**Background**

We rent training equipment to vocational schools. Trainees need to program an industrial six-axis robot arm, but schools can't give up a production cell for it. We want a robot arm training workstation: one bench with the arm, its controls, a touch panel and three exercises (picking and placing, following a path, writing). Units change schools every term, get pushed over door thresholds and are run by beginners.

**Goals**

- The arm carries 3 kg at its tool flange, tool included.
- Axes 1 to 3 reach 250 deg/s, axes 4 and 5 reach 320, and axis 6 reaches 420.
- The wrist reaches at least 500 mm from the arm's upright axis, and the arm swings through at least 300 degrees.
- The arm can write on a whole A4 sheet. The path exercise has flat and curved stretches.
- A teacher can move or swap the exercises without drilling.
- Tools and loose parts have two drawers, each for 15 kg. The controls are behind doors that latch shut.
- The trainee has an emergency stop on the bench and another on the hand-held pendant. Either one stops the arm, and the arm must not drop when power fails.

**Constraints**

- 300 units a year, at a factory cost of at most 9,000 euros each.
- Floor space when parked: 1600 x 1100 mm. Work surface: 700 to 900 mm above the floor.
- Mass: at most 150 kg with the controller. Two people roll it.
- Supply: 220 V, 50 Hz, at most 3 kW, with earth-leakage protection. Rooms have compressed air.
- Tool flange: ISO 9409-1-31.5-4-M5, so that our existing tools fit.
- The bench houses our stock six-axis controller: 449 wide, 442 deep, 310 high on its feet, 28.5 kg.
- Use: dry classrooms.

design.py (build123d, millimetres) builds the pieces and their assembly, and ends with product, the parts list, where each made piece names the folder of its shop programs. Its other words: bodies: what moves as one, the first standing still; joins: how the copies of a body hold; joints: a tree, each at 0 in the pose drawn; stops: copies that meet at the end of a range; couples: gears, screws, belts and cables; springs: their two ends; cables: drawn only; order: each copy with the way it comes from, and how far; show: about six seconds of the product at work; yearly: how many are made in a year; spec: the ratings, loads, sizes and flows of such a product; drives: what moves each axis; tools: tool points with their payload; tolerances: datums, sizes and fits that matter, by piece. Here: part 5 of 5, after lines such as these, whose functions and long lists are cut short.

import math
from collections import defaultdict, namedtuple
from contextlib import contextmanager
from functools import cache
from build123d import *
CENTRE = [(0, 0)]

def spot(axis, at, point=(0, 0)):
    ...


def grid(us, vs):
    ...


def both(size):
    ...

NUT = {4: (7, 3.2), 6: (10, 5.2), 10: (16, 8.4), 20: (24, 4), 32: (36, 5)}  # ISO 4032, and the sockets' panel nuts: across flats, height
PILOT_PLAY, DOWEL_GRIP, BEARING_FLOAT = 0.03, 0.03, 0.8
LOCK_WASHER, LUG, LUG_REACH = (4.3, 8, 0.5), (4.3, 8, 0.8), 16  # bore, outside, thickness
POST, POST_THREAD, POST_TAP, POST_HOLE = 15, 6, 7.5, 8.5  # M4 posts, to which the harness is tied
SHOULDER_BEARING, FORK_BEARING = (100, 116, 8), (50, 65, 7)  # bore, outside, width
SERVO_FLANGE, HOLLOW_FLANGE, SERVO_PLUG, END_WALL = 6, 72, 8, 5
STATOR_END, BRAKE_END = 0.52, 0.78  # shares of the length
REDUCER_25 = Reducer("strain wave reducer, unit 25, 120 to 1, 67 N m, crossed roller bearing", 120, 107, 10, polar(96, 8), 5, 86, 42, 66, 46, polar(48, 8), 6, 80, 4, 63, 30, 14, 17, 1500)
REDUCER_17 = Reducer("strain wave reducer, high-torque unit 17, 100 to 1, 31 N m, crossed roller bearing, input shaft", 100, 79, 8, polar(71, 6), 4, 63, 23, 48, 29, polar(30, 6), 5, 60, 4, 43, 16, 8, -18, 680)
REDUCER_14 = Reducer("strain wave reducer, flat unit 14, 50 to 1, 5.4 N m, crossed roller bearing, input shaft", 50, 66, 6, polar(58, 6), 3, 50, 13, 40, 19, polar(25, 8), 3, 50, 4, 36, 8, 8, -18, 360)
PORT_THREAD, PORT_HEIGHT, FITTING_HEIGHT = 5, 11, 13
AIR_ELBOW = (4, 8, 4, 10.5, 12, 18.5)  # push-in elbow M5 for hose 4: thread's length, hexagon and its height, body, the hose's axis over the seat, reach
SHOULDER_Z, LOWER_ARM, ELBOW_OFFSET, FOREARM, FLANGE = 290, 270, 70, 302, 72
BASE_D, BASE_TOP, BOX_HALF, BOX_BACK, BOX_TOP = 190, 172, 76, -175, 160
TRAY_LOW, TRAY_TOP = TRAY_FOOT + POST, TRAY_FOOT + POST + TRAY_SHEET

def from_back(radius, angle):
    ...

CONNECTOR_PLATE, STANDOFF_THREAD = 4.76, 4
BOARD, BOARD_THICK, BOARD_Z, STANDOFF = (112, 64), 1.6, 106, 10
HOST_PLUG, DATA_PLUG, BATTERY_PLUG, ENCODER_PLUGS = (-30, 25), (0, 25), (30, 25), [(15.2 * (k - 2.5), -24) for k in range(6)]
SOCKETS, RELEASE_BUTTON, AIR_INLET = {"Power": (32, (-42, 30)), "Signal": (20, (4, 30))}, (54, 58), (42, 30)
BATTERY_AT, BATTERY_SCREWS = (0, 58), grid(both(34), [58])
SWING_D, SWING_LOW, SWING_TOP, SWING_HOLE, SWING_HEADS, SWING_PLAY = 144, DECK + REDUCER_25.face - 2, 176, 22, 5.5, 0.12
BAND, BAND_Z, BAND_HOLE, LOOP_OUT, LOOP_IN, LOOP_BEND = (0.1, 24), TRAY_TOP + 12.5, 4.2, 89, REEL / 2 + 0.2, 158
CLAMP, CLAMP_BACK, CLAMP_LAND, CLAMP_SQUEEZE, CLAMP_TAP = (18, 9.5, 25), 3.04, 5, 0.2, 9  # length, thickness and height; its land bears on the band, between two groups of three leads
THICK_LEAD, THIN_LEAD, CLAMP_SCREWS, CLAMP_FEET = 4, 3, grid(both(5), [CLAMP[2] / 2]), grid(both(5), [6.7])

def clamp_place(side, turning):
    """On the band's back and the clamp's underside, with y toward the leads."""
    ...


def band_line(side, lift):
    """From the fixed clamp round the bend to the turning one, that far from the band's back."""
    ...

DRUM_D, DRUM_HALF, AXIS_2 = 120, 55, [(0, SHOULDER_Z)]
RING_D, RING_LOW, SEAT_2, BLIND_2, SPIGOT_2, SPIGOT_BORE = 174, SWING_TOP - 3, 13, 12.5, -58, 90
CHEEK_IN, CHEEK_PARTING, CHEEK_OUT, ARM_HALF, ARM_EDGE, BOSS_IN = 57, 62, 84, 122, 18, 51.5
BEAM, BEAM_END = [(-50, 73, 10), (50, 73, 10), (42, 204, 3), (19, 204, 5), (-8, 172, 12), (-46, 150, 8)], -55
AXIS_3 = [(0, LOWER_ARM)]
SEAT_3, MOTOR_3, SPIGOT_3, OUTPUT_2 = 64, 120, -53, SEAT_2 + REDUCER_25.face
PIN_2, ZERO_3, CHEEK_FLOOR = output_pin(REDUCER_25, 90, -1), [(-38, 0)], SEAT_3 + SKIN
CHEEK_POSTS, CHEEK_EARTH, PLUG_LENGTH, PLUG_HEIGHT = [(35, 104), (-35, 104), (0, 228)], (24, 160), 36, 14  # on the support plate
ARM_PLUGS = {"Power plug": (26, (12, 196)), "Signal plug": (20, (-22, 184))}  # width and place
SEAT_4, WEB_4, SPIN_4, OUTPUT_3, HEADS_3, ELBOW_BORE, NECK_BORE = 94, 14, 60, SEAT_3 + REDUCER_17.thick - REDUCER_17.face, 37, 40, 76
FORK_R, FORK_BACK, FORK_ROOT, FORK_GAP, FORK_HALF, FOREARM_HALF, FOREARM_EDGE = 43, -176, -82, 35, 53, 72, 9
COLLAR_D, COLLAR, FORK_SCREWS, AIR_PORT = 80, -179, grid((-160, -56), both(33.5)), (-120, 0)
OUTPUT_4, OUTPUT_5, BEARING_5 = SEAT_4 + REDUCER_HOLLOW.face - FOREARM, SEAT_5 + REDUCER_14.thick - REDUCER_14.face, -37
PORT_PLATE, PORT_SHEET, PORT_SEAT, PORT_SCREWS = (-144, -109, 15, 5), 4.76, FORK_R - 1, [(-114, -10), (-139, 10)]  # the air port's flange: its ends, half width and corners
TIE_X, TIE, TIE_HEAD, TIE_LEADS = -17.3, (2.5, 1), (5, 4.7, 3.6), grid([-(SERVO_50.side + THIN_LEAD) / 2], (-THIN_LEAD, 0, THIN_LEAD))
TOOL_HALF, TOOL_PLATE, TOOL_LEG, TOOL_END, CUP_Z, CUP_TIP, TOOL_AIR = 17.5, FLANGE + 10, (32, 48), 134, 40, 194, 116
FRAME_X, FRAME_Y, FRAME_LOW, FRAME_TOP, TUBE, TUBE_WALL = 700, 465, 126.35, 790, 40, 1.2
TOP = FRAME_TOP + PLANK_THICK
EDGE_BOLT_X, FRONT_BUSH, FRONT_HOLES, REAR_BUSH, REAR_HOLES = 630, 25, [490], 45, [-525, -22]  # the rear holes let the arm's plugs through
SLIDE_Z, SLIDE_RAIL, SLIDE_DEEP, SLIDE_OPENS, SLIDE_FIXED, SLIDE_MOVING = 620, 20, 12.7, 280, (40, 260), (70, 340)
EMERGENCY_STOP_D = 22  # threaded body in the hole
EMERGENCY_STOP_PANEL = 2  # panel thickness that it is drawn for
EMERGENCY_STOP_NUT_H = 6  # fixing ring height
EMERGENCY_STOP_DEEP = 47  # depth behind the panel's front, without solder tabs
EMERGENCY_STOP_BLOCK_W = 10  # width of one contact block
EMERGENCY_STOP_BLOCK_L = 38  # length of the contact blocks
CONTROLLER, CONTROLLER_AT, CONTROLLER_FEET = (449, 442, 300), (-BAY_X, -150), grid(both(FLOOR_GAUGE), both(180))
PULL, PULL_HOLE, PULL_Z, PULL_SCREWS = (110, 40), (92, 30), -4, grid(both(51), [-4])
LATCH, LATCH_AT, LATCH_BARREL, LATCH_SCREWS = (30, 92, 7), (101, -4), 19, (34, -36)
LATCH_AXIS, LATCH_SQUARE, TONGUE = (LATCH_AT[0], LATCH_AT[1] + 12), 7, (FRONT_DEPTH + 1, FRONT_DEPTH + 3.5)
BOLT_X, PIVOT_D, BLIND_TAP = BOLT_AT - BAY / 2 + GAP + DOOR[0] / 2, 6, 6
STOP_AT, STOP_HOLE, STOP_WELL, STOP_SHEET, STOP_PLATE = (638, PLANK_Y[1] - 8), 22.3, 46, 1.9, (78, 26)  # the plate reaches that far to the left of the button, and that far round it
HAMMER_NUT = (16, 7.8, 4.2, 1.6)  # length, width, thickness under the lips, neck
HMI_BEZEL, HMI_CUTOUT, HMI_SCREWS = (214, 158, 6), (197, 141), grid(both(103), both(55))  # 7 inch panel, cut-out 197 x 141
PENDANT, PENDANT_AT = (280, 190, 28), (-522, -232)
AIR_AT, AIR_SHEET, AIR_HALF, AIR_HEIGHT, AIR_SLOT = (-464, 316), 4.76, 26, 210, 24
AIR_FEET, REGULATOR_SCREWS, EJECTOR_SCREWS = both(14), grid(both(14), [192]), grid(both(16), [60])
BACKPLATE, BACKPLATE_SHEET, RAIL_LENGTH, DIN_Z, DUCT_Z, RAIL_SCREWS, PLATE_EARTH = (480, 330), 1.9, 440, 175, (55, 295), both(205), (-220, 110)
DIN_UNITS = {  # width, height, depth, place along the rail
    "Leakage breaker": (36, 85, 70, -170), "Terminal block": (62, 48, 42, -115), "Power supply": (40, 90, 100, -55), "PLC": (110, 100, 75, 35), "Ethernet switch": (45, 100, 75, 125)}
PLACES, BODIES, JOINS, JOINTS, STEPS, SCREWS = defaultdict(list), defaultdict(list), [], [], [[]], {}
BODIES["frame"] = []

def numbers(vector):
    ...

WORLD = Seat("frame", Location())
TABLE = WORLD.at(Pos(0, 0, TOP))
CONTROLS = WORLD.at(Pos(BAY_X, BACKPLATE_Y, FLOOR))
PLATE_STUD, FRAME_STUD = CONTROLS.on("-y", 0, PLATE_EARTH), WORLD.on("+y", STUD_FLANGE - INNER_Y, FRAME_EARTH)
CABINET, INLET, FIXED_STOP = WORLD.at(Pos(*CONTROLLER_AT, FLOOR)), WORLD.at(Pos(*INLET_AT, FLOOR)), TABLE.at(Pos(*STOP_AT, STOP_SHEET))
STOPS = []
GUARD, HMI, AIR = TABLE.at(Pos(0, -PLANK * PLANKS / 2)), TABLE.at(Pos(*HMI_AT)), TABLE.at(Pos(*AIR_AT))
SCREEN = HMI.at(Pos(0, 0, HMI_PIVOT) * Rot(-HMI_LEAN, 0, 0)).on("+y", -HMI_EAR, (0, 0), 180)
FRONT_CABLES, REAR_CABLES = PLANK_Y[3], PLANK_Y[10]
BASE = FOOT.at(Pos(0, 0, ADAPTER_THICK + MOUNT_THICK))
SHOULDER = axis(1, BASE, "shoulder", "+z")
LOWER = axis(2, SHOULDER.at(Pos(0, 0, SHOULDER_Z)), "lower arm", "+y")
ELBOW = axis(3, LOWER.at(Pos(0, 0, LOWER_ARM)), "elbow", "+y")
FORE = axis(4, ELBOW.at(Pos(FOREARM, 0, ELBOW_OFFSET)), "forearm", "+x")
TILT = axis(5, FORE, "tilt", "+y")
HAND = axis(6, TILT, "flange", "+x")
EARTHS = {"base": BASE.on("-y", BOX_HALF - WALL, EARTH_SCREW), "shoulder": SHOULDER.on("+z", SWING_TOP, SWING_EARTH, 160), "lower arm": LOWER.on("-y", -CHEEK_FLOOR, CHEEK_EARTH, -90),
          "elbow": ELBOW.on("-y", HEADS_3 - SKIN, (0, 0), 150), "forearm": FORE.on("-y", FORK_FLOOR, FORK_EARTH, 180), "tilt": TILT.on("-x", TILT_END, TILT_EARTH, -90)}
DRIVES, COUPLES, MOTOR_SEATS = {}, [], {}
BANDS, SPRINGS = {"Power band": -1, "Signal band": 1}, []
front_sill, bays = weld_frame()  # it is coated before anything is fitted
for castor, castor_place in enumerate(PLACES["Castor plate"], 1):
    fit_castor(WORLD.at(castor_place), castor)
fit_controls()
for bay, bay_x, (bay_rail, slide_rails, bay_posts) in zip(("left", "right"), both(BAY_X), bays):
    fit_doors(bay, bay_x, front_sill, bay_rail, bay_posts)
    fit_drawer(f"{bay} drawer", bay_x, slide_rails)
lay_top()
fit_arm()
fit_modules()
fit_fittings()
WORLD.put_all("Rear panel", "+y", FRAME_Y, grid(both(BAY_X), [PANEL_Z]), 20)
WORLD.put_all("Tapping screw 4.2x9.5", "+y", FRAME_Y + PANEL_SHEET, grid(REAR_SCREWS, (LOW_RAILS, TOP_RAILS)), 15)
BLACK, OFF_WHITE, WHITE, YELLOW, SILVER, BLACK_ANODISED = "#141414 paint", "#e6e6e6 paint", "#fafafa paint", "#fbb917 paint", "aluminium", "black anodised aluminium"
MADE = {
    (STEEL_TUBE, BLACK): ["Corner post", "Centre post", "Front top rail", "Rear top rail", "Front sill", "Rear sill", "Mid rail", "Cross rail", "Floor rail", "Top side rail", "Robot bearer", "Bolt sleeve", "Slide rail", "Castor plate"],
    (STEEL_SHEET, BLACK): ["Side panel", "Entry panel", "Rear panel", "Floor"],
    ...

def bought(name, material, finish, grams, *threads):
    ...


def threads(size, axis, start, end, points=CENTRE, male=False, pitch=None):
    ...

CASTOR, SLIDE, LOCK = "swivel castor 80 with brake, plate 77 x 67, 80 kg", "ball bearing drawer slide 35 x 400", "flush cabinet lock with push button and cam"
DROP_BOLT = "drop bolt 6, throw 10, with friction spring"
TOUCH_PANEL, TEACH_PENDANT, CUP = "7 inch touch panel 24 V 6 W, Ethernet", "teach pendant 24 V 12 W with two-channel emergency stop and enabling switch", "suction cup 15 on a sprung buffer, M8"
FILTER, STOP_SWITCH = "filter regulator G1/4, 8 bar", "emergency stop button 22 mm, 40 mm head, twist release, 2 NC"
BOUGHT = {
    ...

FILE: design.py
    "Wrist spacer": bought("steel spacer 4.3 x 8 x 5", "steel", "zinc steel", 1.4), "Tube bush": bought("flanged plain bush 13 x 15 x 6, flange 22, plastic", "acetal (POM)", "grey plastic", 0.7),
    "Tie post": bought("hexagon standoff M4 x 15, male and female", "steel", "zinc steel", 4.8, threads(4, "z", 0, -POST_THREAD, male=True), threads(4, "z", POST, POST - POST_TAP)),
    "Power plug": bought("latching plug and socket, 18 crimp contacts in three rows, keyed, 400 V 5 A", "PA6", "black plastic", 15),
    "Signal plug": bought("screened latching plug and socket, 18 crimp contacts, keyed, 60 V 1 A", "PA6", "nickel", 14),
    "Emergency stop body": bought(STOP_SWITCH, "PA6", "#f2c200 plastic", 14, threads(EMERGENCY_STOP_D, "z", -13, -0.5, male=True, pitch=1.5)), "Emergency stop head": bought(STOP_SWITCH, "PA6", "red plastic", 14),
    "Emergency stop nut": bought(STOP_SWITCH, "PA6", "grey plastic", 4, threads(EMERGENCY_STOP_D, "z", -EMERGENCY_STOP_PANEL - EMERGENCY_STOP_NUT_H, -EMERGENCY_STOP_PANEL, pitch=1.5)),
    "Emergency stop contacts": bought(STOP_SWITCH, "PA6", "grey plastic", 28),

    "Pen": bought("ballpoint pen in a sprung holder, M8, stroke 8", "aluminium", SILVER, 16),
    "Lock washer": bought("toothed lock washer DIN 6798 A 4.3", "spring steel", "zinc steel", 0.2), "Earth lug": bought("crimp ring lug M4 for 2.5 mm2, protective earth", "copper", "tin", 1),
    "Root plug": bought("rubber hole plug 40", "rubber EPDM", "white rubber", 5), "Grease plug": bought("rubber hole plug 22", "rubber NBR", "black rubber", 2),
    "Standoff": bought("hexagon standoff M3 x 10, male and female", "brass", "brass", 2, threads(3, "z", 0, -STANDOFF_THREAD, male=True), threads(3, "z", STANDOFF, STANDOFF - POST_TAP)),
    "Battery": bought("encoder battery pack 3.6 V 2.6 Ah, primary, in a holder with plug", "plastic", "#2a55a0 plastic", 28),
    "Power socket": bought("circular socket M32, 26 poles, keyed, 250 V 10 A", "zinc", "nickel", 90, threads(32, "z", 0, -14, male=True, pitch=1.5)),
    "Signal socket": bought("circular socket M23 with M20 panel thread, 19 poles, keyed, 60 V 5 A", "zinc", "nickel", 35, threads(20, "z", 0, -14, male=True, pitch=1.5)),
    **{f"{kind} socket nut": bought(f"panel nut M{size} x 1.5", "brass", "nickel", 0.4 * size, threads(size, "z", 0, NUT[size][1], pitch=1.5)) for kind, (size, _) in SOCKETS.items()},
    "Air port": bought("bulkhead push-in fitting M12 for hose 4, with a female thread M5 behind", "brass", "#303030 plastic", 11, threads(12, "z", 0, -PORT_THREAD, male=True, pitch=1), threads(5, "z", -PORT_THREAD, 0)),
    "Air elbow": bought("push-in elbow M5, 4 mm tube, swivelling, 10 bar", "brass", "black plastic", 5.2, threads(5, "z", 0, -AIR_ELBOW[0], male=True)),
    "Brake release button": bought("panel push button M12 in a guard collar, 24 V 3 A", "brass", "nickel", 24, threads(12, "z", 0, -20, male=True, pitch=1)),
    "Air fitting": bought("push-in fitting M5 for hose 4, with sealing ring", "brass", "nickel", 4, threads(5, "z", 0, -4, male=True)),
    "Blanking plug": bought("blanking plug M5, with sealing ring", "brass", "nickel", 1.5, threads(5, "z", 0, -4, male=True)),
    "Cup buffer": bought(CUP, "brass", "brass", 22, threads(8, "z", 0, -9, male=True)), "Cup rod": bought(CUP, "steel", "steel", 7), "Suction cup": bought(CUP, "silicone", "#c8b8b0 rubber", 1),
    "Castor top": bought(CASTOR, "steel", "zinc steel", 130), "Castor fork": bought(CASTOR, "steel", "zinc steel", 230), "Castor wheel": bought(CASTOR, "TPU", "#a8262c plastic", 120),
    "Slide cabinet rail": bought(SLIDE, "steel", "zinc steel", 180), "Slide drawer rail": bought(SLIDE, "steel", "zinc steel", 140, threads(4, "x", SLIDE_DEEP, SLIDE_DEEP - 2, grid(SLIDE_MOVING, [0]))),
    "Drawer pull": bought("recessed drawer pull 110 x 40", "aluminium", SILVER, 40, threads(3, "z", 0, -BLIND_TAP, [(u, 0) for u, _ in PULL_SCREWS])),
    "Latch housing": bought(LOCK, "zinc", "chrome", 95, threads(4, "z", 0, -BLIND_TAP, grid([0], LATCH_SCREWS))), "Latch spindle": bought(LOCK, "zinc", "zinc steel", 12, threads(5, "z", TONGUE[1] - 0.2, TONGUE[1] - 11)),
    "Latch tongue": bought("cam tongue 70, square 7", "steel", "zinc steel", 25),
    "Magnetic catch": bought("magnetic catch 58 x 16 for two doors, 40 N", "plastic", "white plastic", 22),
    "Drop bolt housing": bought(DROP_BOLT, "zinc", "zinc steel", 50), "Drop bolt rod": bought(DROP_BOLT, "steel", "zinc steel", 16),
    "Pivot sleeve": bought("steel spacer 4.2 x 6 x 4", "steel", "zinc steel", 0.5), "Door washer": bought("nylon washer 7.2 x 12 x 2", "PA6", "white plastic", 0.2),
    "Hammer nut": bought("hammer nut M6 for slot 8", "steel", "zinc steel", 3.5, threads(6, "z", HAMMER_NUT[3], -HAMMER_NUT[2])),
    "End cap": bought("end cap for T-slot section 20 x 80, with ribbed pegs", "PA6", "black plastic", 7), **{f"Cable bush {size}": bought(f"snap-in cable bush {size}", "PA6", "black plastic", size / 8) for size in (FRONT_BUSH, REAR_BUSH)},
    "Entry grommet": bought("oval rubber grommet 96 x 48", "rubber EPDM", "black rubber", 3),
    "Paper": {**bought("drawing paper 230 x 310", "card", "white paint", 9), "prop": True}, "Paper tape": {**bought("removable masking tape 15 wide, cut to 310", "card", "#e8d9a0 paint", 0.4), "flexible": True},
    "Touch panel": bought(TOUCH_PANEL, "plastic", "#26282b plastic", 700, threads(3, "z", 0, 1 - HMI_BEZEL[2], HMI_SCREWS)), "Panel front": bought(TOUCH_PANEL, "plastic", "#d5d8dc plastic", 20), "Panel screen": bought(TOUCH_PANEL, "glass", "#4a5058 plastic", 60),
    "Pendant": bought(TEACH_PENDANT, "plastic", "black plastic", 900), "Pendant screen": bought(TEACH_PENDANT, "glass", "#1c1e22 plastic", 100), "Stop button": bought(TEACH_PENDANT, "plastic", "#c0281e plastic", 15),
    "Regulator": bought(FILTER, "aluminium", SILVER, 210, threads(4, "y", 0, -9, REGULATOR_SCREWS)), "Regulator knob": bought(FILTER, "plastic", "black plastic", 15),
    "Ejector": bought("vacuum ejector with solenoid valve 24 V 2 W", "plastic", "#d5d8dc plastic", 90, threads(4, "y", AIR_SHEET, AIR_SHEET + 9, EJECTOR_SCREWS)),
    "Mains inlet": bought("mains inlet IEC 60320 C20, 250 V 16 A, L, N and PE, in its box with cord grip", "plastic", "black plastic", 120),
    "DIN rail": bought("DIN rail 35 x 7.5", "steel", "zinc steel", 150), "Wiring duct": bought("slotted wiring duct 25 x 40", "PVC", "grey plastic", 70),
    "Leakage breaker": bought("leakage circuit breaker and main switch 230 V 16 A 30 mA, two poles", "plastic", "white plastic", 190), "Terminal block": bought("terminal blocks L, N, PE, 250 V 24 A", "plastic", "grey plastic", 90),
    "Power supply": bought("DIN rail power supply 230 V to 24 V 2.5 A 60 W", "plastic", "grey plastic", 330), "PLC": bought("PLC 24 V 12 W, 14 inputs, 10 outputs, Ethernet", "plastic", "#4b555c plastic", 415),
    "Ethernet switch": bought("Ethernet switch 24 V 2 W, five ports", "plastic", "#4b555c plastic", 165),
    "Robot controller": bought("robot controller 230 V 2500 W with main switch, fuses, contactors, six servo drives and brake outputs", "steel", "grey paint", 28500, threads(6, "z", 0, 14, CONTROLLER_FEET)),
}
RATINGS = {1: (67, 167, 250), 2: (67, 167, 250), 3: (31, 70, 250), 4: (5.4, 18, 320), 5: (5.4, 18, 320), 6: (5.4, 18, 420)}


def via(seat, *points):
    return [(seat.body, Vector(seat.point(*point))) for point in points]


def cable(diameter, finish, *stretches):
    stops = sum(stretches, [])
    ways = [(stops[min(k + 1, len(stops) - 1)][1] - stops[max(k - 1, 0)][1]).normalized() for k in range(len(stops))]
    return {"d": diameter, "finish": finish, "through": [[body, numbers(point), numbers([*given, way][0])] for (body, point, *given), way in zip(stops, ways)]}


def bends(seat, radius, *corners):
    """A stretch that runs straight from corner to corner, and round each of them with that radius."""
    points = [Vector(seat.point(*corner)) for corner in corners]
    ways = [(b - a).normalized() for a, b in zip(points, points[1:])]
    stops = [(points[0], ways[0])]
    for corner, a, b in zip(points[1:], ways, ways[1:]):
        half = math.radians(a.get_angle(b)) / 2
        stops += [(corner - a * radius * math.tan(half), a), (corner + (b - a).normalized() * radius * (1 / math.cos(half) - 1), (a + b).normalized()), (corner + b * radius * math.tan(half), b)]
    return [(seat.body, *stop) for stop in stops + [(points[-1], ways[-1])]]


def terminal(name, top, along=0):
    _, height, depth, x = DIN_UNITS[name]
    z = DIN_Z + (0.38 if top else -0.38) * height
    return via(CONTROLS, (x + along, -0.7 * depth, z), (x + along, -0.7 * depth - 25, z), (x + along, -0.7 * depth - 40, z + (35 if top else -35)))


def motor_plug(number, encoder):
    case, servo = MOTOR_SEATS[number]
    x, z = servo.side / 2 + SERVO_PLUG - 2 * encoder, -servo.length * ((1 + BRAKE_END) / 2 if encoder else (STATOR_END + BRAKE_END) / 2)
    return via(case, (x - 3, 7 - encoder, z), (x - 3, 16, z))[::-1]


def to_lug(stud):
    return via(stud, (LUG_REACH + 8, 0, 4.5), (LUG_REACH, 0, 2.8))


def controller_socket(x):
    return via(CABINET, (x, CONTROLLER[1] / 2 + 20, 240), (x, CONTROLLER[1] / 2 + 70, 240))


def through_top(x, y):
    return via(WORLD, (x, y, FRAME_TOP - 110), (x, y, FRAME_TOP - 10), (x, y, TOP + 5))


# The harness, stretch by stretch: round reducer 1, up the shoulder, under motor 2, up the right cheek in a slack bend, through axes 3 and 4, and along the right of the fork
# It is two bundles all the way: power and earth on one side, the screened encoder leads and the air on the other. They lie side by side only in the cable tube and the connecting ring.
(POWER, SIGNAL), BEND = BANDS.values(), 3.5  # a bend's radius in diameters
STACKS = {POWER: (2, 3, 4, 5, 6, "earth"), SIGNAL: ("air", 2, 3, 4, 5, 6)}  # on each band, from the floor up; the lowest lead is the thick one


def lead_size(side, lead):
    return THIN_LEAD if STACKS[side].index(lead) else THICK_LEAD


def round_axis_1(side, lead):
    k, size = STACKS[side].index(lead), lead_size(side, lead)
    z = TRAY_TOP + THICK_LEAD + k * THIN_LEAD - size / 2 + CLAMP_LAND * (k > 2)
    line, low = band_line(side, BAND[0] + size / 2), (z + 2 * TRAY_LOW) / 3
    rolled = [((BASE if t < 0.65 else SHOULDER).body, Vector(BASE.point(*(line @ t + Vector(0, 0, z + 0.5 * (t > 0.65))))), (BASE.place * Pos(line % t)).position - BASE.place.position) for t in (n / 24 for n in range(24))]
    end, corner = (tuple((clamp_place(side, True) * Pos(-side * x, BAND[0] + size / 2, z - TRAY_TOP)).position) for x in (CLAMP[0] / 2, 26))
    return (via(BASE, (-122, side * 34, 112), (-102, side * 34, low - 5), (*from_back(86, side * 31), low + 2), (*from_back(83, side * 44), (low + 3 * z) / 4 + 1)) + rolled
            + bends(SHOULDER, BEND * size, end, corner, (*corner[:2], SWING_TOP + 1))[:-1])


def up_the_neck(side):
    return bends(SHOULDER, BEND * THICK_LEAD, (-57, side * 5, SWING_TOP), (-57, side * 5, 186), (side * 12, side * 4 - 10, 226), (side * 12, -30, 252), (side * 12, -60, 252))[1:]


# Each bundle's slack bend round motor 2; the signal bundle's is the longer, as it winds on over the motor's plugs when the arm leans back
SLACK_BENDS = {POWER: [(32, -90, -32), (48, -96, -4), (43, -92, 35), (15, -102, 58), (-18, -102, 66)],
               SIGNAL: [(38, -92, -36), (50, -106, -18), (56, -102, 34), (38, -88, 52), (-2, -82, 46), (-24, -86, 58)]}


def to_cheek(side):
    return via(SHOULDER, (side * 16, -76, 252)) + via(LOWER, *[(side * u, y, v) for u, y, v in (*SLACK_BENDS[side], (-30, -88, 84), (-28, -77, 106))])


def to_elbow(side):
    return via(LOWER, (side * -8, -77, 232), (side * -7, -77, 250), (side * -7, -70, 264)) + via(ELBOW, (side * -6, -55, 0), (side * -5, -35, 1))


def to_forearm(side):
    bore = via(FORE, *[(x, 0, side * 2.5) for x in (-312, -290, -180, -169)])
    return via(ELBOW, (-16, side * 5 - 14, 12), (-39, side * 6, 31), (-50, side * 6, 50), (-43, side * 4, 66 + side), (-24, side, ELBOW_OFFSET + side * 2.5)) + bore


def to_fork(side):
    return via(FORE, (-157, -5, side * 3), (-151, -18, side * 5), (-147, -38, side * 6), (-132, -54, side * 6), (-95, -55, side * 6))


def to_motor_6(z, *corners):
    """Over the stop, through the connecting ring, under the tie on the motor's side, and on round those corners."""
    y = TIE_LEADS[0][0]
    return via(FORE, (-72, -56, z), (-48, -62, z), (-18, -64, z), (-5, -57, z)) + bends(TILT, BEND * THIN_LEAD, (-2, -42, z), (-2, y, z), *[(x, y, z) for x in corners[:1]], *corners[1:])


def plug_at(seat, number, encoder):
    return (seat.place.inverse() * Pos(motor_plug(number, encoder)[-1][1])).position


def into_motor_5(z, encoder):
    x, y, top = plug_at(FORE, 5, encoder)
    return bends(FORE, BEND * THIN_LEAD, (-170, 0, z), (-158, 0, z), (-158, 0, 27), (x, y, 27), (x, y, top))


def into_motor_6(z, encoder):
    x, y, top = plug_at(TILT, 6, encoder)
    return to_motor_6(z, x - 3, (x - 3, TIE_LEADS[0][0], top), (x - 3, y, top))


def arm_plug(side):
    """The stretches into that bundle's plug, and out of it."""
    u, v = list(ARM_PLUGS.values())[side > 0][1]
    return [[(LOWER.body, Vector(LOWER.point(u, -CHEEK_FLOOR - PLUG_HEIGHT / 2, v + end)), Vector(LOWER.way("+z")))] for end in both(PLUG_LENGTH / 2)]


POWER_SOCKET, SIGNAL_SOCKET = (via(BASE, (BOX_BACK + 14 - CONNECTOR_PLATE, *at), (BOX_BACK + 32, *at)) for _, at in SOCKETS.values())


def leads(side, finish, start):
    """The power leads or the encoder leads. Those of motors 4 to 6 part at their own plug in the right cheek."""
    encoder, (plug_in, plug_out), x = side == SIGNAL, arm_plug(side), 14 - 10 * side
    lower = {2: via(SHOULDER, (16, -80, 251), (28, -101, 258)) if encoder else via(SHOULDER, (-5, -73, 252), (10, -77, 253), (28, -77, 261)),
             3: to_cheek(side)[:-1] + (via(LOWER, (-25, -75, 97), (-21, -62, 99)) if encoder else via(LOWER, (20, -77, 96), (0, -68, 96), (-15, -54, 96), (-24, -34, 95)))}
    upper = {4: via(ELBOW, (side * -6, -20, 10), (10, -24, 30), (x, -34, 58), (x, -29, 92), (x, -14, 106)) + motor_plug(4, encoder),
             5: to_forearm(side)[:-1] + into_motor_5(side * 2.5, encoder), 6: to_forearm(side) + to_fork(side) + into_motor_6(TIE_LEADS[2 - encoder][1], encoder)}
    lines = [cable(lead_size(side, 2), finish, start(1), via(BASE, (-100, -26, 30), (-56, -30, 30 - 12 * encoder)), motor_plug(1, encoder))]
    for k in range(2, 7):
        end = lower[k] + motor_plug(k, encoder) if k in lower else to_cheek(side) + via(LOWER, (side * -20, -74, 136)) + plug_in
        lines.append(cable(lead_size(side, k), finish, start(k), round_axis_1(side, k), up_the_neck(side), end))
    return lines + [cable(THIN_LEAD, finish, plug_out, to_elbow(side), way) for way in upper.values()]


def earth(start, *stretches, end):
    return cable(THIN_LEAD, "green plastic", to_lug(EARTHS[start])[::-1], *stretches, to_lug(EARTHS[end]))


def board_plug(at):
    return via(BASE, *[(BOX_BACK + STANDOFF + BOARD_THICK + x, at[0], BOARD_Z + at[1]) for x in (6, 22)])


def to_base(x, at):
    return through_top(x, REAR_CABLES) + via(BASE, (BOX_BACK - 75, at[0], at[1] - 6), (BOX_BACK - 45, *at), (BOX_BACK - CONNECTOR_PLATE - 14, *at))


ELBOW_MOUTH = AIR_PORT[0] - AIR_ELBOW[5], 0, PORT_SEAT + PORT_SHEET - PORT_THREAD - AIR_ELBOW[4]
UNDER_DRAWERS, PANEL_PLUG = via(WORLD, (560, -280, 440), (620, -180, 520), (600, -10, 545), (560, 10, 640), (500, -120, 720)), [(x, -HMI_CUTOUT[1] / 2 + 0.5, 28) for x in (-30, -18, 30)]
TO_CONTROLLER = via(WORLD, (60, -270, 280), (40, -100, 280), (-20, 130, 360))

# Mains, 220 V 16 A: inlet, leakage breaker, terminals (3 x 2.5 mm2), then the controller (12 A) and the 24 V supply.
# Protective earth: from the terminals to the frame's and the plate's studs; by the power cable to the socket's shell and the base's stud; and from there a green lead of 1.5 mm2 across every joint,
# lug to lug: swing plate and shoulder, lower arm, elbow, forearm, tilt housing. Each motor is bolted to bare metal of its link, and its plug's earth pin has a tail to that link's lug.
# 24 V 2.5 A, from the supply: PLC 0.5 A, Ethernet switch 0.1 A, touch panel 0.3 A, and the ejector's valve 0.1 A on a PLC output.
# Drives, in the controller: 2 x 400 W (2.8 A, 8.5 A peak, 0.5 mm2), 150 W (1.6 A, 4.8 A peak), 100 W and 2 x 50 W (1.1 A, 3.3 A peak, all 0.2 mm2), by 18 poles of the power cable and socket.
# Brakes, 24 V 2 A: each has its own output of the controller, and two cores in its motor's power lead; six poles and a common return, which with earth makes 26.
# The shrouded release button on the base is an input of the controller: it frees only the axis that is chosen on the pendant, and only while it is held.
# Encoders: 24 V 0.5 A by the signal cable to the encoder board, which gives each 5 V and the fused 3.6 V of the battery; each has its own RS-485 pair straight through to its drive (12 poles).
# Their screens are unbroken: from each encoder's case by a sixth pole of the signal plug and of the board's plugs to the board's screen ring, which lies on the connector plate and the signal cable's braid.
# Stops: the pendant's button and the fixed one beside the touch panel are in series in both channels of the controller's contactors; either cuts the drives and lets the brakes fall in.
# In the arm a power lead is three twisted phases and a twisted brake pair, thin-wall ETFE cores of 0.9 (1.3 for the 400 W motors), in a sleeve. An encoder lead is two twisted pairs
# and a battery core, of 0.08 mm2, under a braided copper screen. Power and signals share no plug, socket or band. The harness is crimped and tested on a bench; its contacts, 2 across,
# pass every bore, and are then latched into their plugs.
# A cable of several cores is drawn as one line to one of its terminals, without its plug and its lacing, and past axis 1 each bundle's leads are drawn on one path
CABLES = [
    cable(9, "black rubber", via(INLET, (-20, 0, 50), (-90, 0, 50)), via(WORLD, (200, 200, 210), (60, -150, 220), (90, -300, 320)), terminal("Leakage breaker", True)[::-1]),
    cable(7, "black rubber", terminal("Leakage breaker", False), terminal("Terminal block", False, -24)[::-1]),
    cable(9, "black rubber", terminal("Terminal block", False), TO_CONTROLLER, controller_socket(150)[::-1]),
    cable(6, "black rubber", terminal("Terminal block", True, 24), terminal("Power supply", True)[::-1]),
    cable(3.5, "green plastic", terminal("Terminal block", False, 24), to_lug(PLATE_STUD)),
    cable(3.5, "green plastic", terminal("Terminal block", False, 12), via(WORLD, (160, -350, 235)), to_lug(FRAME_STUD)),
    cable(4, "red plastic", terminal("Power supply", False, 12), terminal("PLC", False, -48)[::-1]),
    cable(4, "red plastic", terminal("Power supply", False), terminal("Ethernet switch", False)[::-1]),
    cable(5, "green plastic", terminal("PLC", True, 48), terminal("Ethernet switch", True, -12)[::-1]),
    cable(7, "grey plastic", terminal("PLC", False), TO_CONTROLLER, controller_socket(90)[::-1]),
    *[cable(diameter, finish, source, UNDER_DRAWERS, via(WORLD, (FRONT_HOLES[0], FRONT_CABLES + 20, 745)), through_top(FRONT_HOLES[0], FRONT_CABLES)[1:], via(SCREEN, (x, y - 45, z + 12), (x, y, z)))
      for (x, y, z), (diameter, finish, source) in zip(PANEL_PLUG, ((2.5, "red plastic", terminal("Power supply", False, -12)), (2.5, "#20303a plastic", terminal("Power supply", False, -12)), (5, "grey plastic", terminal("Ethernet switch", True))))],
    cable(4, "grey plastic", terminal("PLC", True), TO_CONTROLLER, via(WORLD, (-440, 320, 560)), through_top(REAR_HOLES[0], REAR_CABLES), via(AIR, (-50, 22, 70), (-24, AIR_SHEET + 10, 92))),
    cable(8, "black rubber", controller_socket(-150), through_top(REAR_HOLES[0], REAR_CABLES), via(TABLE, (-560, 345, 36), (-615, 305, 10), (-640, 240, 5), (-647, 160, 5), (-647, 0, 5)), via(TABLE.at(Pos(*PENDANT_AT)), *[(25 - PENDANT[0] / 2, PENDANT[1] / 2 + y, PENDANT[2] / 2 + 4) for y in (60, 25)])),
    cable(6, "#f2c200 plastic", controller_socket(30), via(WORLD, (-240, 200, 440), (0, 150, 560), (300, 70, 680), (560, -20, 722), (STOP_AT[0], -160, 725)),
          via(FIXED_STOP, *[(EMERGENCY_STOP_BLOCK_W / 2, EMERGENCY_STOP_BLOCK_L / 2 + y, z - EMERGENCY_STOP_DEEP) for y, z in ((100, -30), (55, -4), (22, 7), (0, 8))])),
    cable(12, "black rubber", controller_socket(-30), via(WORLD, (-200, 300, 490)), to_base(REAR_HOLES[1] - 10, SOCKETS["Power"][1])),
    cable(9, "grey plastic", controller_socket(-90), via(WORLD, (-200, 330, 490)), to_base(REAR_HOLES[1] + 10, SOCKETS["Signal"][1])),
    cable(3.5, "green plastic", POWER_SOCKET, via(BASE, (-135, 40, 70), (-128, 58, 120)), to_lug(EARTHS["base"])),
    earth("base", via(BASE, (-126, 50, 124), (-122, 10, 98), (-128, -24, 92)), round_axis_1(POWER, "earth"), via(SHOULDER, (-48, -8, 188), (-34, -22, 189)), end="shoulder"),
    earth("shoulder", via(SHOULDER, (-30, -14, 192), (-22, -8, 210)), up_the_neck(POWER)[-4:], to_cheek(POWER), via(LOWER, (25, -72, 124)), end="lower arm"),
    earth("lower arm", via(LOWER, (26, -80, 128), (26, -88, 142), (24, -87, 180), (16, -85, 214)), to_elbow(POWER), via(ELBOW, (-14, 0, 14), (-30, 22, 18)), end="elbow"),
    earth("elbow", via(ELBOW, (-32, 22, 22)), to_forearm(POWER)[1:], to_fork(POWER)[:4], via(FORE, (-105, -53, -12)), end="forearm"),
    earth("forearm", via(FORE, (-92, -56, -12), (-86, -60, -4)), to_motor_6(TIE_LEADS[0][1], -26), via(TILT, (-44, -22, -10), (-56, -16, -18), (-64, -4, -10), (-64, 6, 10), (-61, 16, 23), (-55, 24, 21)), end="tilt"),
    *[cable(2, finish, SIGNAL_SOCKET, via(BASE, (-126, 24, 45 + z), *[(BOX_BACK + x, RELEASE_BUTTON[0], RELEASE_BUTTON[1] + z) for x in (35, 20 - CONNECTOR_PLATE)])) for z, finish in ((-3, "red plastic"), (3, "blue plastic"))],
    *[cable(diameter, "grey plastic", SIGNAL_SOCKET, via(BASE, (-122, plug[0] / 2, 90)), board_plug(plug)[::-1]) for diameter, plug in ((3, HOST_PLUG), (5, DATA_PLUG))],
    cable(2, "red plastic", via(BASE, (BOX_BACK + 18, 20, BATTERY_AT[1]), (BOX_BACK + 32, 24, BATTERY_AT[1] + 6), (-128, 38, 100)), board_plug(BATTERY_PLUG)[::-1]),
    *leads(POWER, "#e07020 plastic", lambda _: POWER_SOCKET),
    *leads(SIGNAL, "black rubber", lambda k: board_plug(ENCODER_PLUGS[k - 1])),
    # Air: the room's compressor plugs into the regulator, which feeds the ejector, whose vacuum goes through the arm to the cup
    # That hose is a coil, which follows axes 5 and 6, and is drawn smooth
    cable(6, "#2aa0e0 plastic", via(AIR, (33, -21, 190), (58, -18, 175), (66, 0, 115), (54, AIR_SHEET + 10, 92), (34, AIR_SHEET + 10, 92))),
    cable(4, "#2aa0e0 plastic", via(AIR, (34, AIR_SHEET + 10, 58), (120, 14, 52)), via(BASE, (BOX_BACK - 55, -120, 62), (BOX_BACK - 55, 20, 62), (BOX_BACK - 40, *AIR_INLET), (BOX_BACK - CONNECTOR_PLATE - 11, *AIR_INLET))),
    cable(4, "#2aa0e0 plastic", bends(BASE, BEND * THICK_LEAD, (BOX_BACK + FITTING_HEIGHT, *AIR_INLET), (-130, *AIR_INLET), (-127, 38, 70)), round_axis_1(SIGNAL, "air"), up_the_neck(SIGNAL), to_cheek(SIGNAL), via(LOWER, (-24, -86, 150), (-18, -87, 190), (-11, -82, 214)),
          to_elbow(SIGNAL), to_forearm(SIGNAL)[:-1], bends(FORE, BEND * THICK_LEAD, (-170, 0, 2.5), (-156, 0, 2.5), (-151, 0, ELBOW_MOUTH[2]), ELBOW_MOUTH)),
    cable(4, "clear", bends(FORE, BEND * THICK_LEAD, (*AIR_PORT, PORT_SEAT + PORT_SHEET + PORT_HEIGHT), (*AIR_PORT, 76), (-140, -26, 70)), via(FORE, (-155, -62, 52), (-140, -80, 22), (-70, -77, -10)), via(TILT, (15, -77, -20), (45, -70, -18)), via(HAND, (80, -40, -8), (TOOL_AIR - 24, -28, -5)), bends(HAND, BEND * THICK_LEAD, (TOOL_AIR - 14, -16, -2), (TOOL_AIR, 0, 2), (TOOL_AIR, 0, TOOL_LEG[0] - FITTING_HEIGHT))),
]

OVER_PALLET, OVER_NEST, OVER_ARCH = (28.8, 16.7, -4.9, 0, -11.8, 34.8), (-22.8, 8.7, 5.1, 0, -13.8, -16.8), (-79.6, 20.9, -9.5, -38.5, -0.9, 39.3)
PROGRAM = [(OVER_PALLET, 0.4), ((28.8, 22.4, -1.9, 0, -20.5, 34.8), 0.3), (OVER_PALLET, 0.3), (OVER_NEST, 0.5), ((-22.8, 15.1, 8.3, 0, -23.4, -16.8), 0.3), (OVER_NEST, 0.3),
           (OVER_ARCH, 0.7), ((-83.1, 24.5, -6.8, -42.3, -7.3, 41.8), 0.3), ((-93.9, 21.5, -9.6, -21.3, -12.2, 16.1), 0.25), ((-100.5, 22.2, -12.6, -9.6, -11.2, 1.6), 0.2), ((-114.1, 30, -23.1, 13.7, 0, -25.6), 0.35),
           ((-115.3, 24, -30, 12.7, 12, -24.8), 0.3), ((101.8, 36.6, -25.3, 0, -11.3, 107.8), 1.6), ((0, 0, 0, 0, 0, 0), 0.9)]


SEAT_POSITION, LINK_POSITION = 0.03, 0.04  # to the piece's register: in the short castings, and in the two long ones of the lower arm


def fits(diameter, axis, level, points=CENTRE, size="H7", position=SEAT_POSITION):
    return [{"at": numbers(spot(axis, level, point)), "d": diameter, "size": size, "position": position} for point in points]


def in_line(face, register, *features):
    """Seats that are held to a seating face and its register."""
    return {"general": "ISO 2768-mK", "datums": [list(face), list(register)], "features": sum(features, [])}


# Each casting's two seats are cut in one clamping, and each spigot is cut from a plug in its reducer's seat. The support plate finds its place on both bearings before it is dowelled,
# so only the distance of its seats counts: with the lower arm's and both spigots that is 0.07 off at worst, in 0.08 of mean play in the two seats and bearings
FITS = {"Lower arm": in_line((0, BEAM_END, BEAM[0][1] + 3), (REDUCER_25.output / 2, OUTPUT_2 - 0.7, 0), fits(REDUCER_25.output, "y", OUTPUT_2 - 0.7, position=LINK_POSITION), fits(REDUCER_17.body, "y", CHEEK_IN, AXIS_3, position=LINK_POSITION)),
        "Support plate": in_line((0, BEAM_END, BEAM[0][1] + 3), ((SHOULDER_BEARING[1] + PILOT_PLAY) / 2, SPIGOT_2 - 4, 0),
                                 fits(SHOULDER_BEARING[1] + PILOT_PLAY, "y", SPIGOT_2 - 4, position=LINK_POSITION), fits(FORK_BEARING[1] + PILOT_PLAY, "y", SPIGOT_3 - 4, AXIS_3, position=LINK_POSITION)),
        "Shoulder": in_line((0, SEAT_2, SHOULDER_Z + REDUCER_25.body / 2), (REDUCER_25.pilot / 2, SEAT_2 - 2, SHOULDER_Z),
                            fits(REDUCER_25.pilot, "y", SEAT_2 - 2, AXIS_2), fits(SHOULDER_BEARING[0] - PILOT_PLAY, "y", SPIGOT_2 - 4, AXIS_2, "h7")),
        "Elbow housing": in_line((0, OUTPUT_3, REDUCER_17.output / 2 - 3), (REDUCER_17.output / 2, OUTPUT_3 + 1, 0),
                                 fits(REDUCER_17.output, "y", OUTPUT_3 + 1), fits(FORK_BEARING[0] - PILOT_PLAY, "y", SPIGOT_3 - 4, size="h7")),
        "Forearm": {"general": "ISO 2768-mK", "features": fits(REDUCER_14.body, "y", FORK_GAP + 3) + fits(FORK_BEARING[1], "y", BEARING_5 - 3)}}

product = {
    "name": "Industrial robot training workstation",
    "yearly": 300,
    "pieces": {**{name: {"folder": name.lower().replace(" ", "_"), "material": material, "finish": finish} for (material, finish), names in MADE.items() for name in names}, **BOUGHT},
    "bodies": dict(BODIES),
    "joins": JOINS,
    "joints": JOINTS,
    "stops": STOPS,
    "couples": COUPLES,
    "drives": [{"joint": f"axis {k}", "by": DRIVES[k], "rated": rated, "peak": peak, "speed": speed, "brake": True} for k, (rated, peak, speed) in RATINGS.items()],
    "tools": [{"on": "Tool reducer output-1", "at": HAND.point(FLANGE, 0, 0), "payload_kg": 3}],
    "tolerances": {**FITS, "together": [["Lower arm", "Support plate"]]},
    "springs": SPRINGS,
    "cables": CABLES,
    "order": STEPS[0],
    "show": [{"move": {f"axis {k + 1}": angle for k, angle in enumerate(angles)}, "seconds": seconds} for angles, seconds in PROGRAM],
    "spec": {"grams": 120000 + 30000, "volts": 220, "watts": 3000,
             "flows": [{"of": "air", "bar": 0.8, "in": HAND.point(CUP_TIP - 1, 0, CUP_Z), "out": HAND.point(TOOL_AIR, 0, TOOL_LEG[0] - 11), "bore": 2}]},  # the 0.8 bar are a vacuum
}
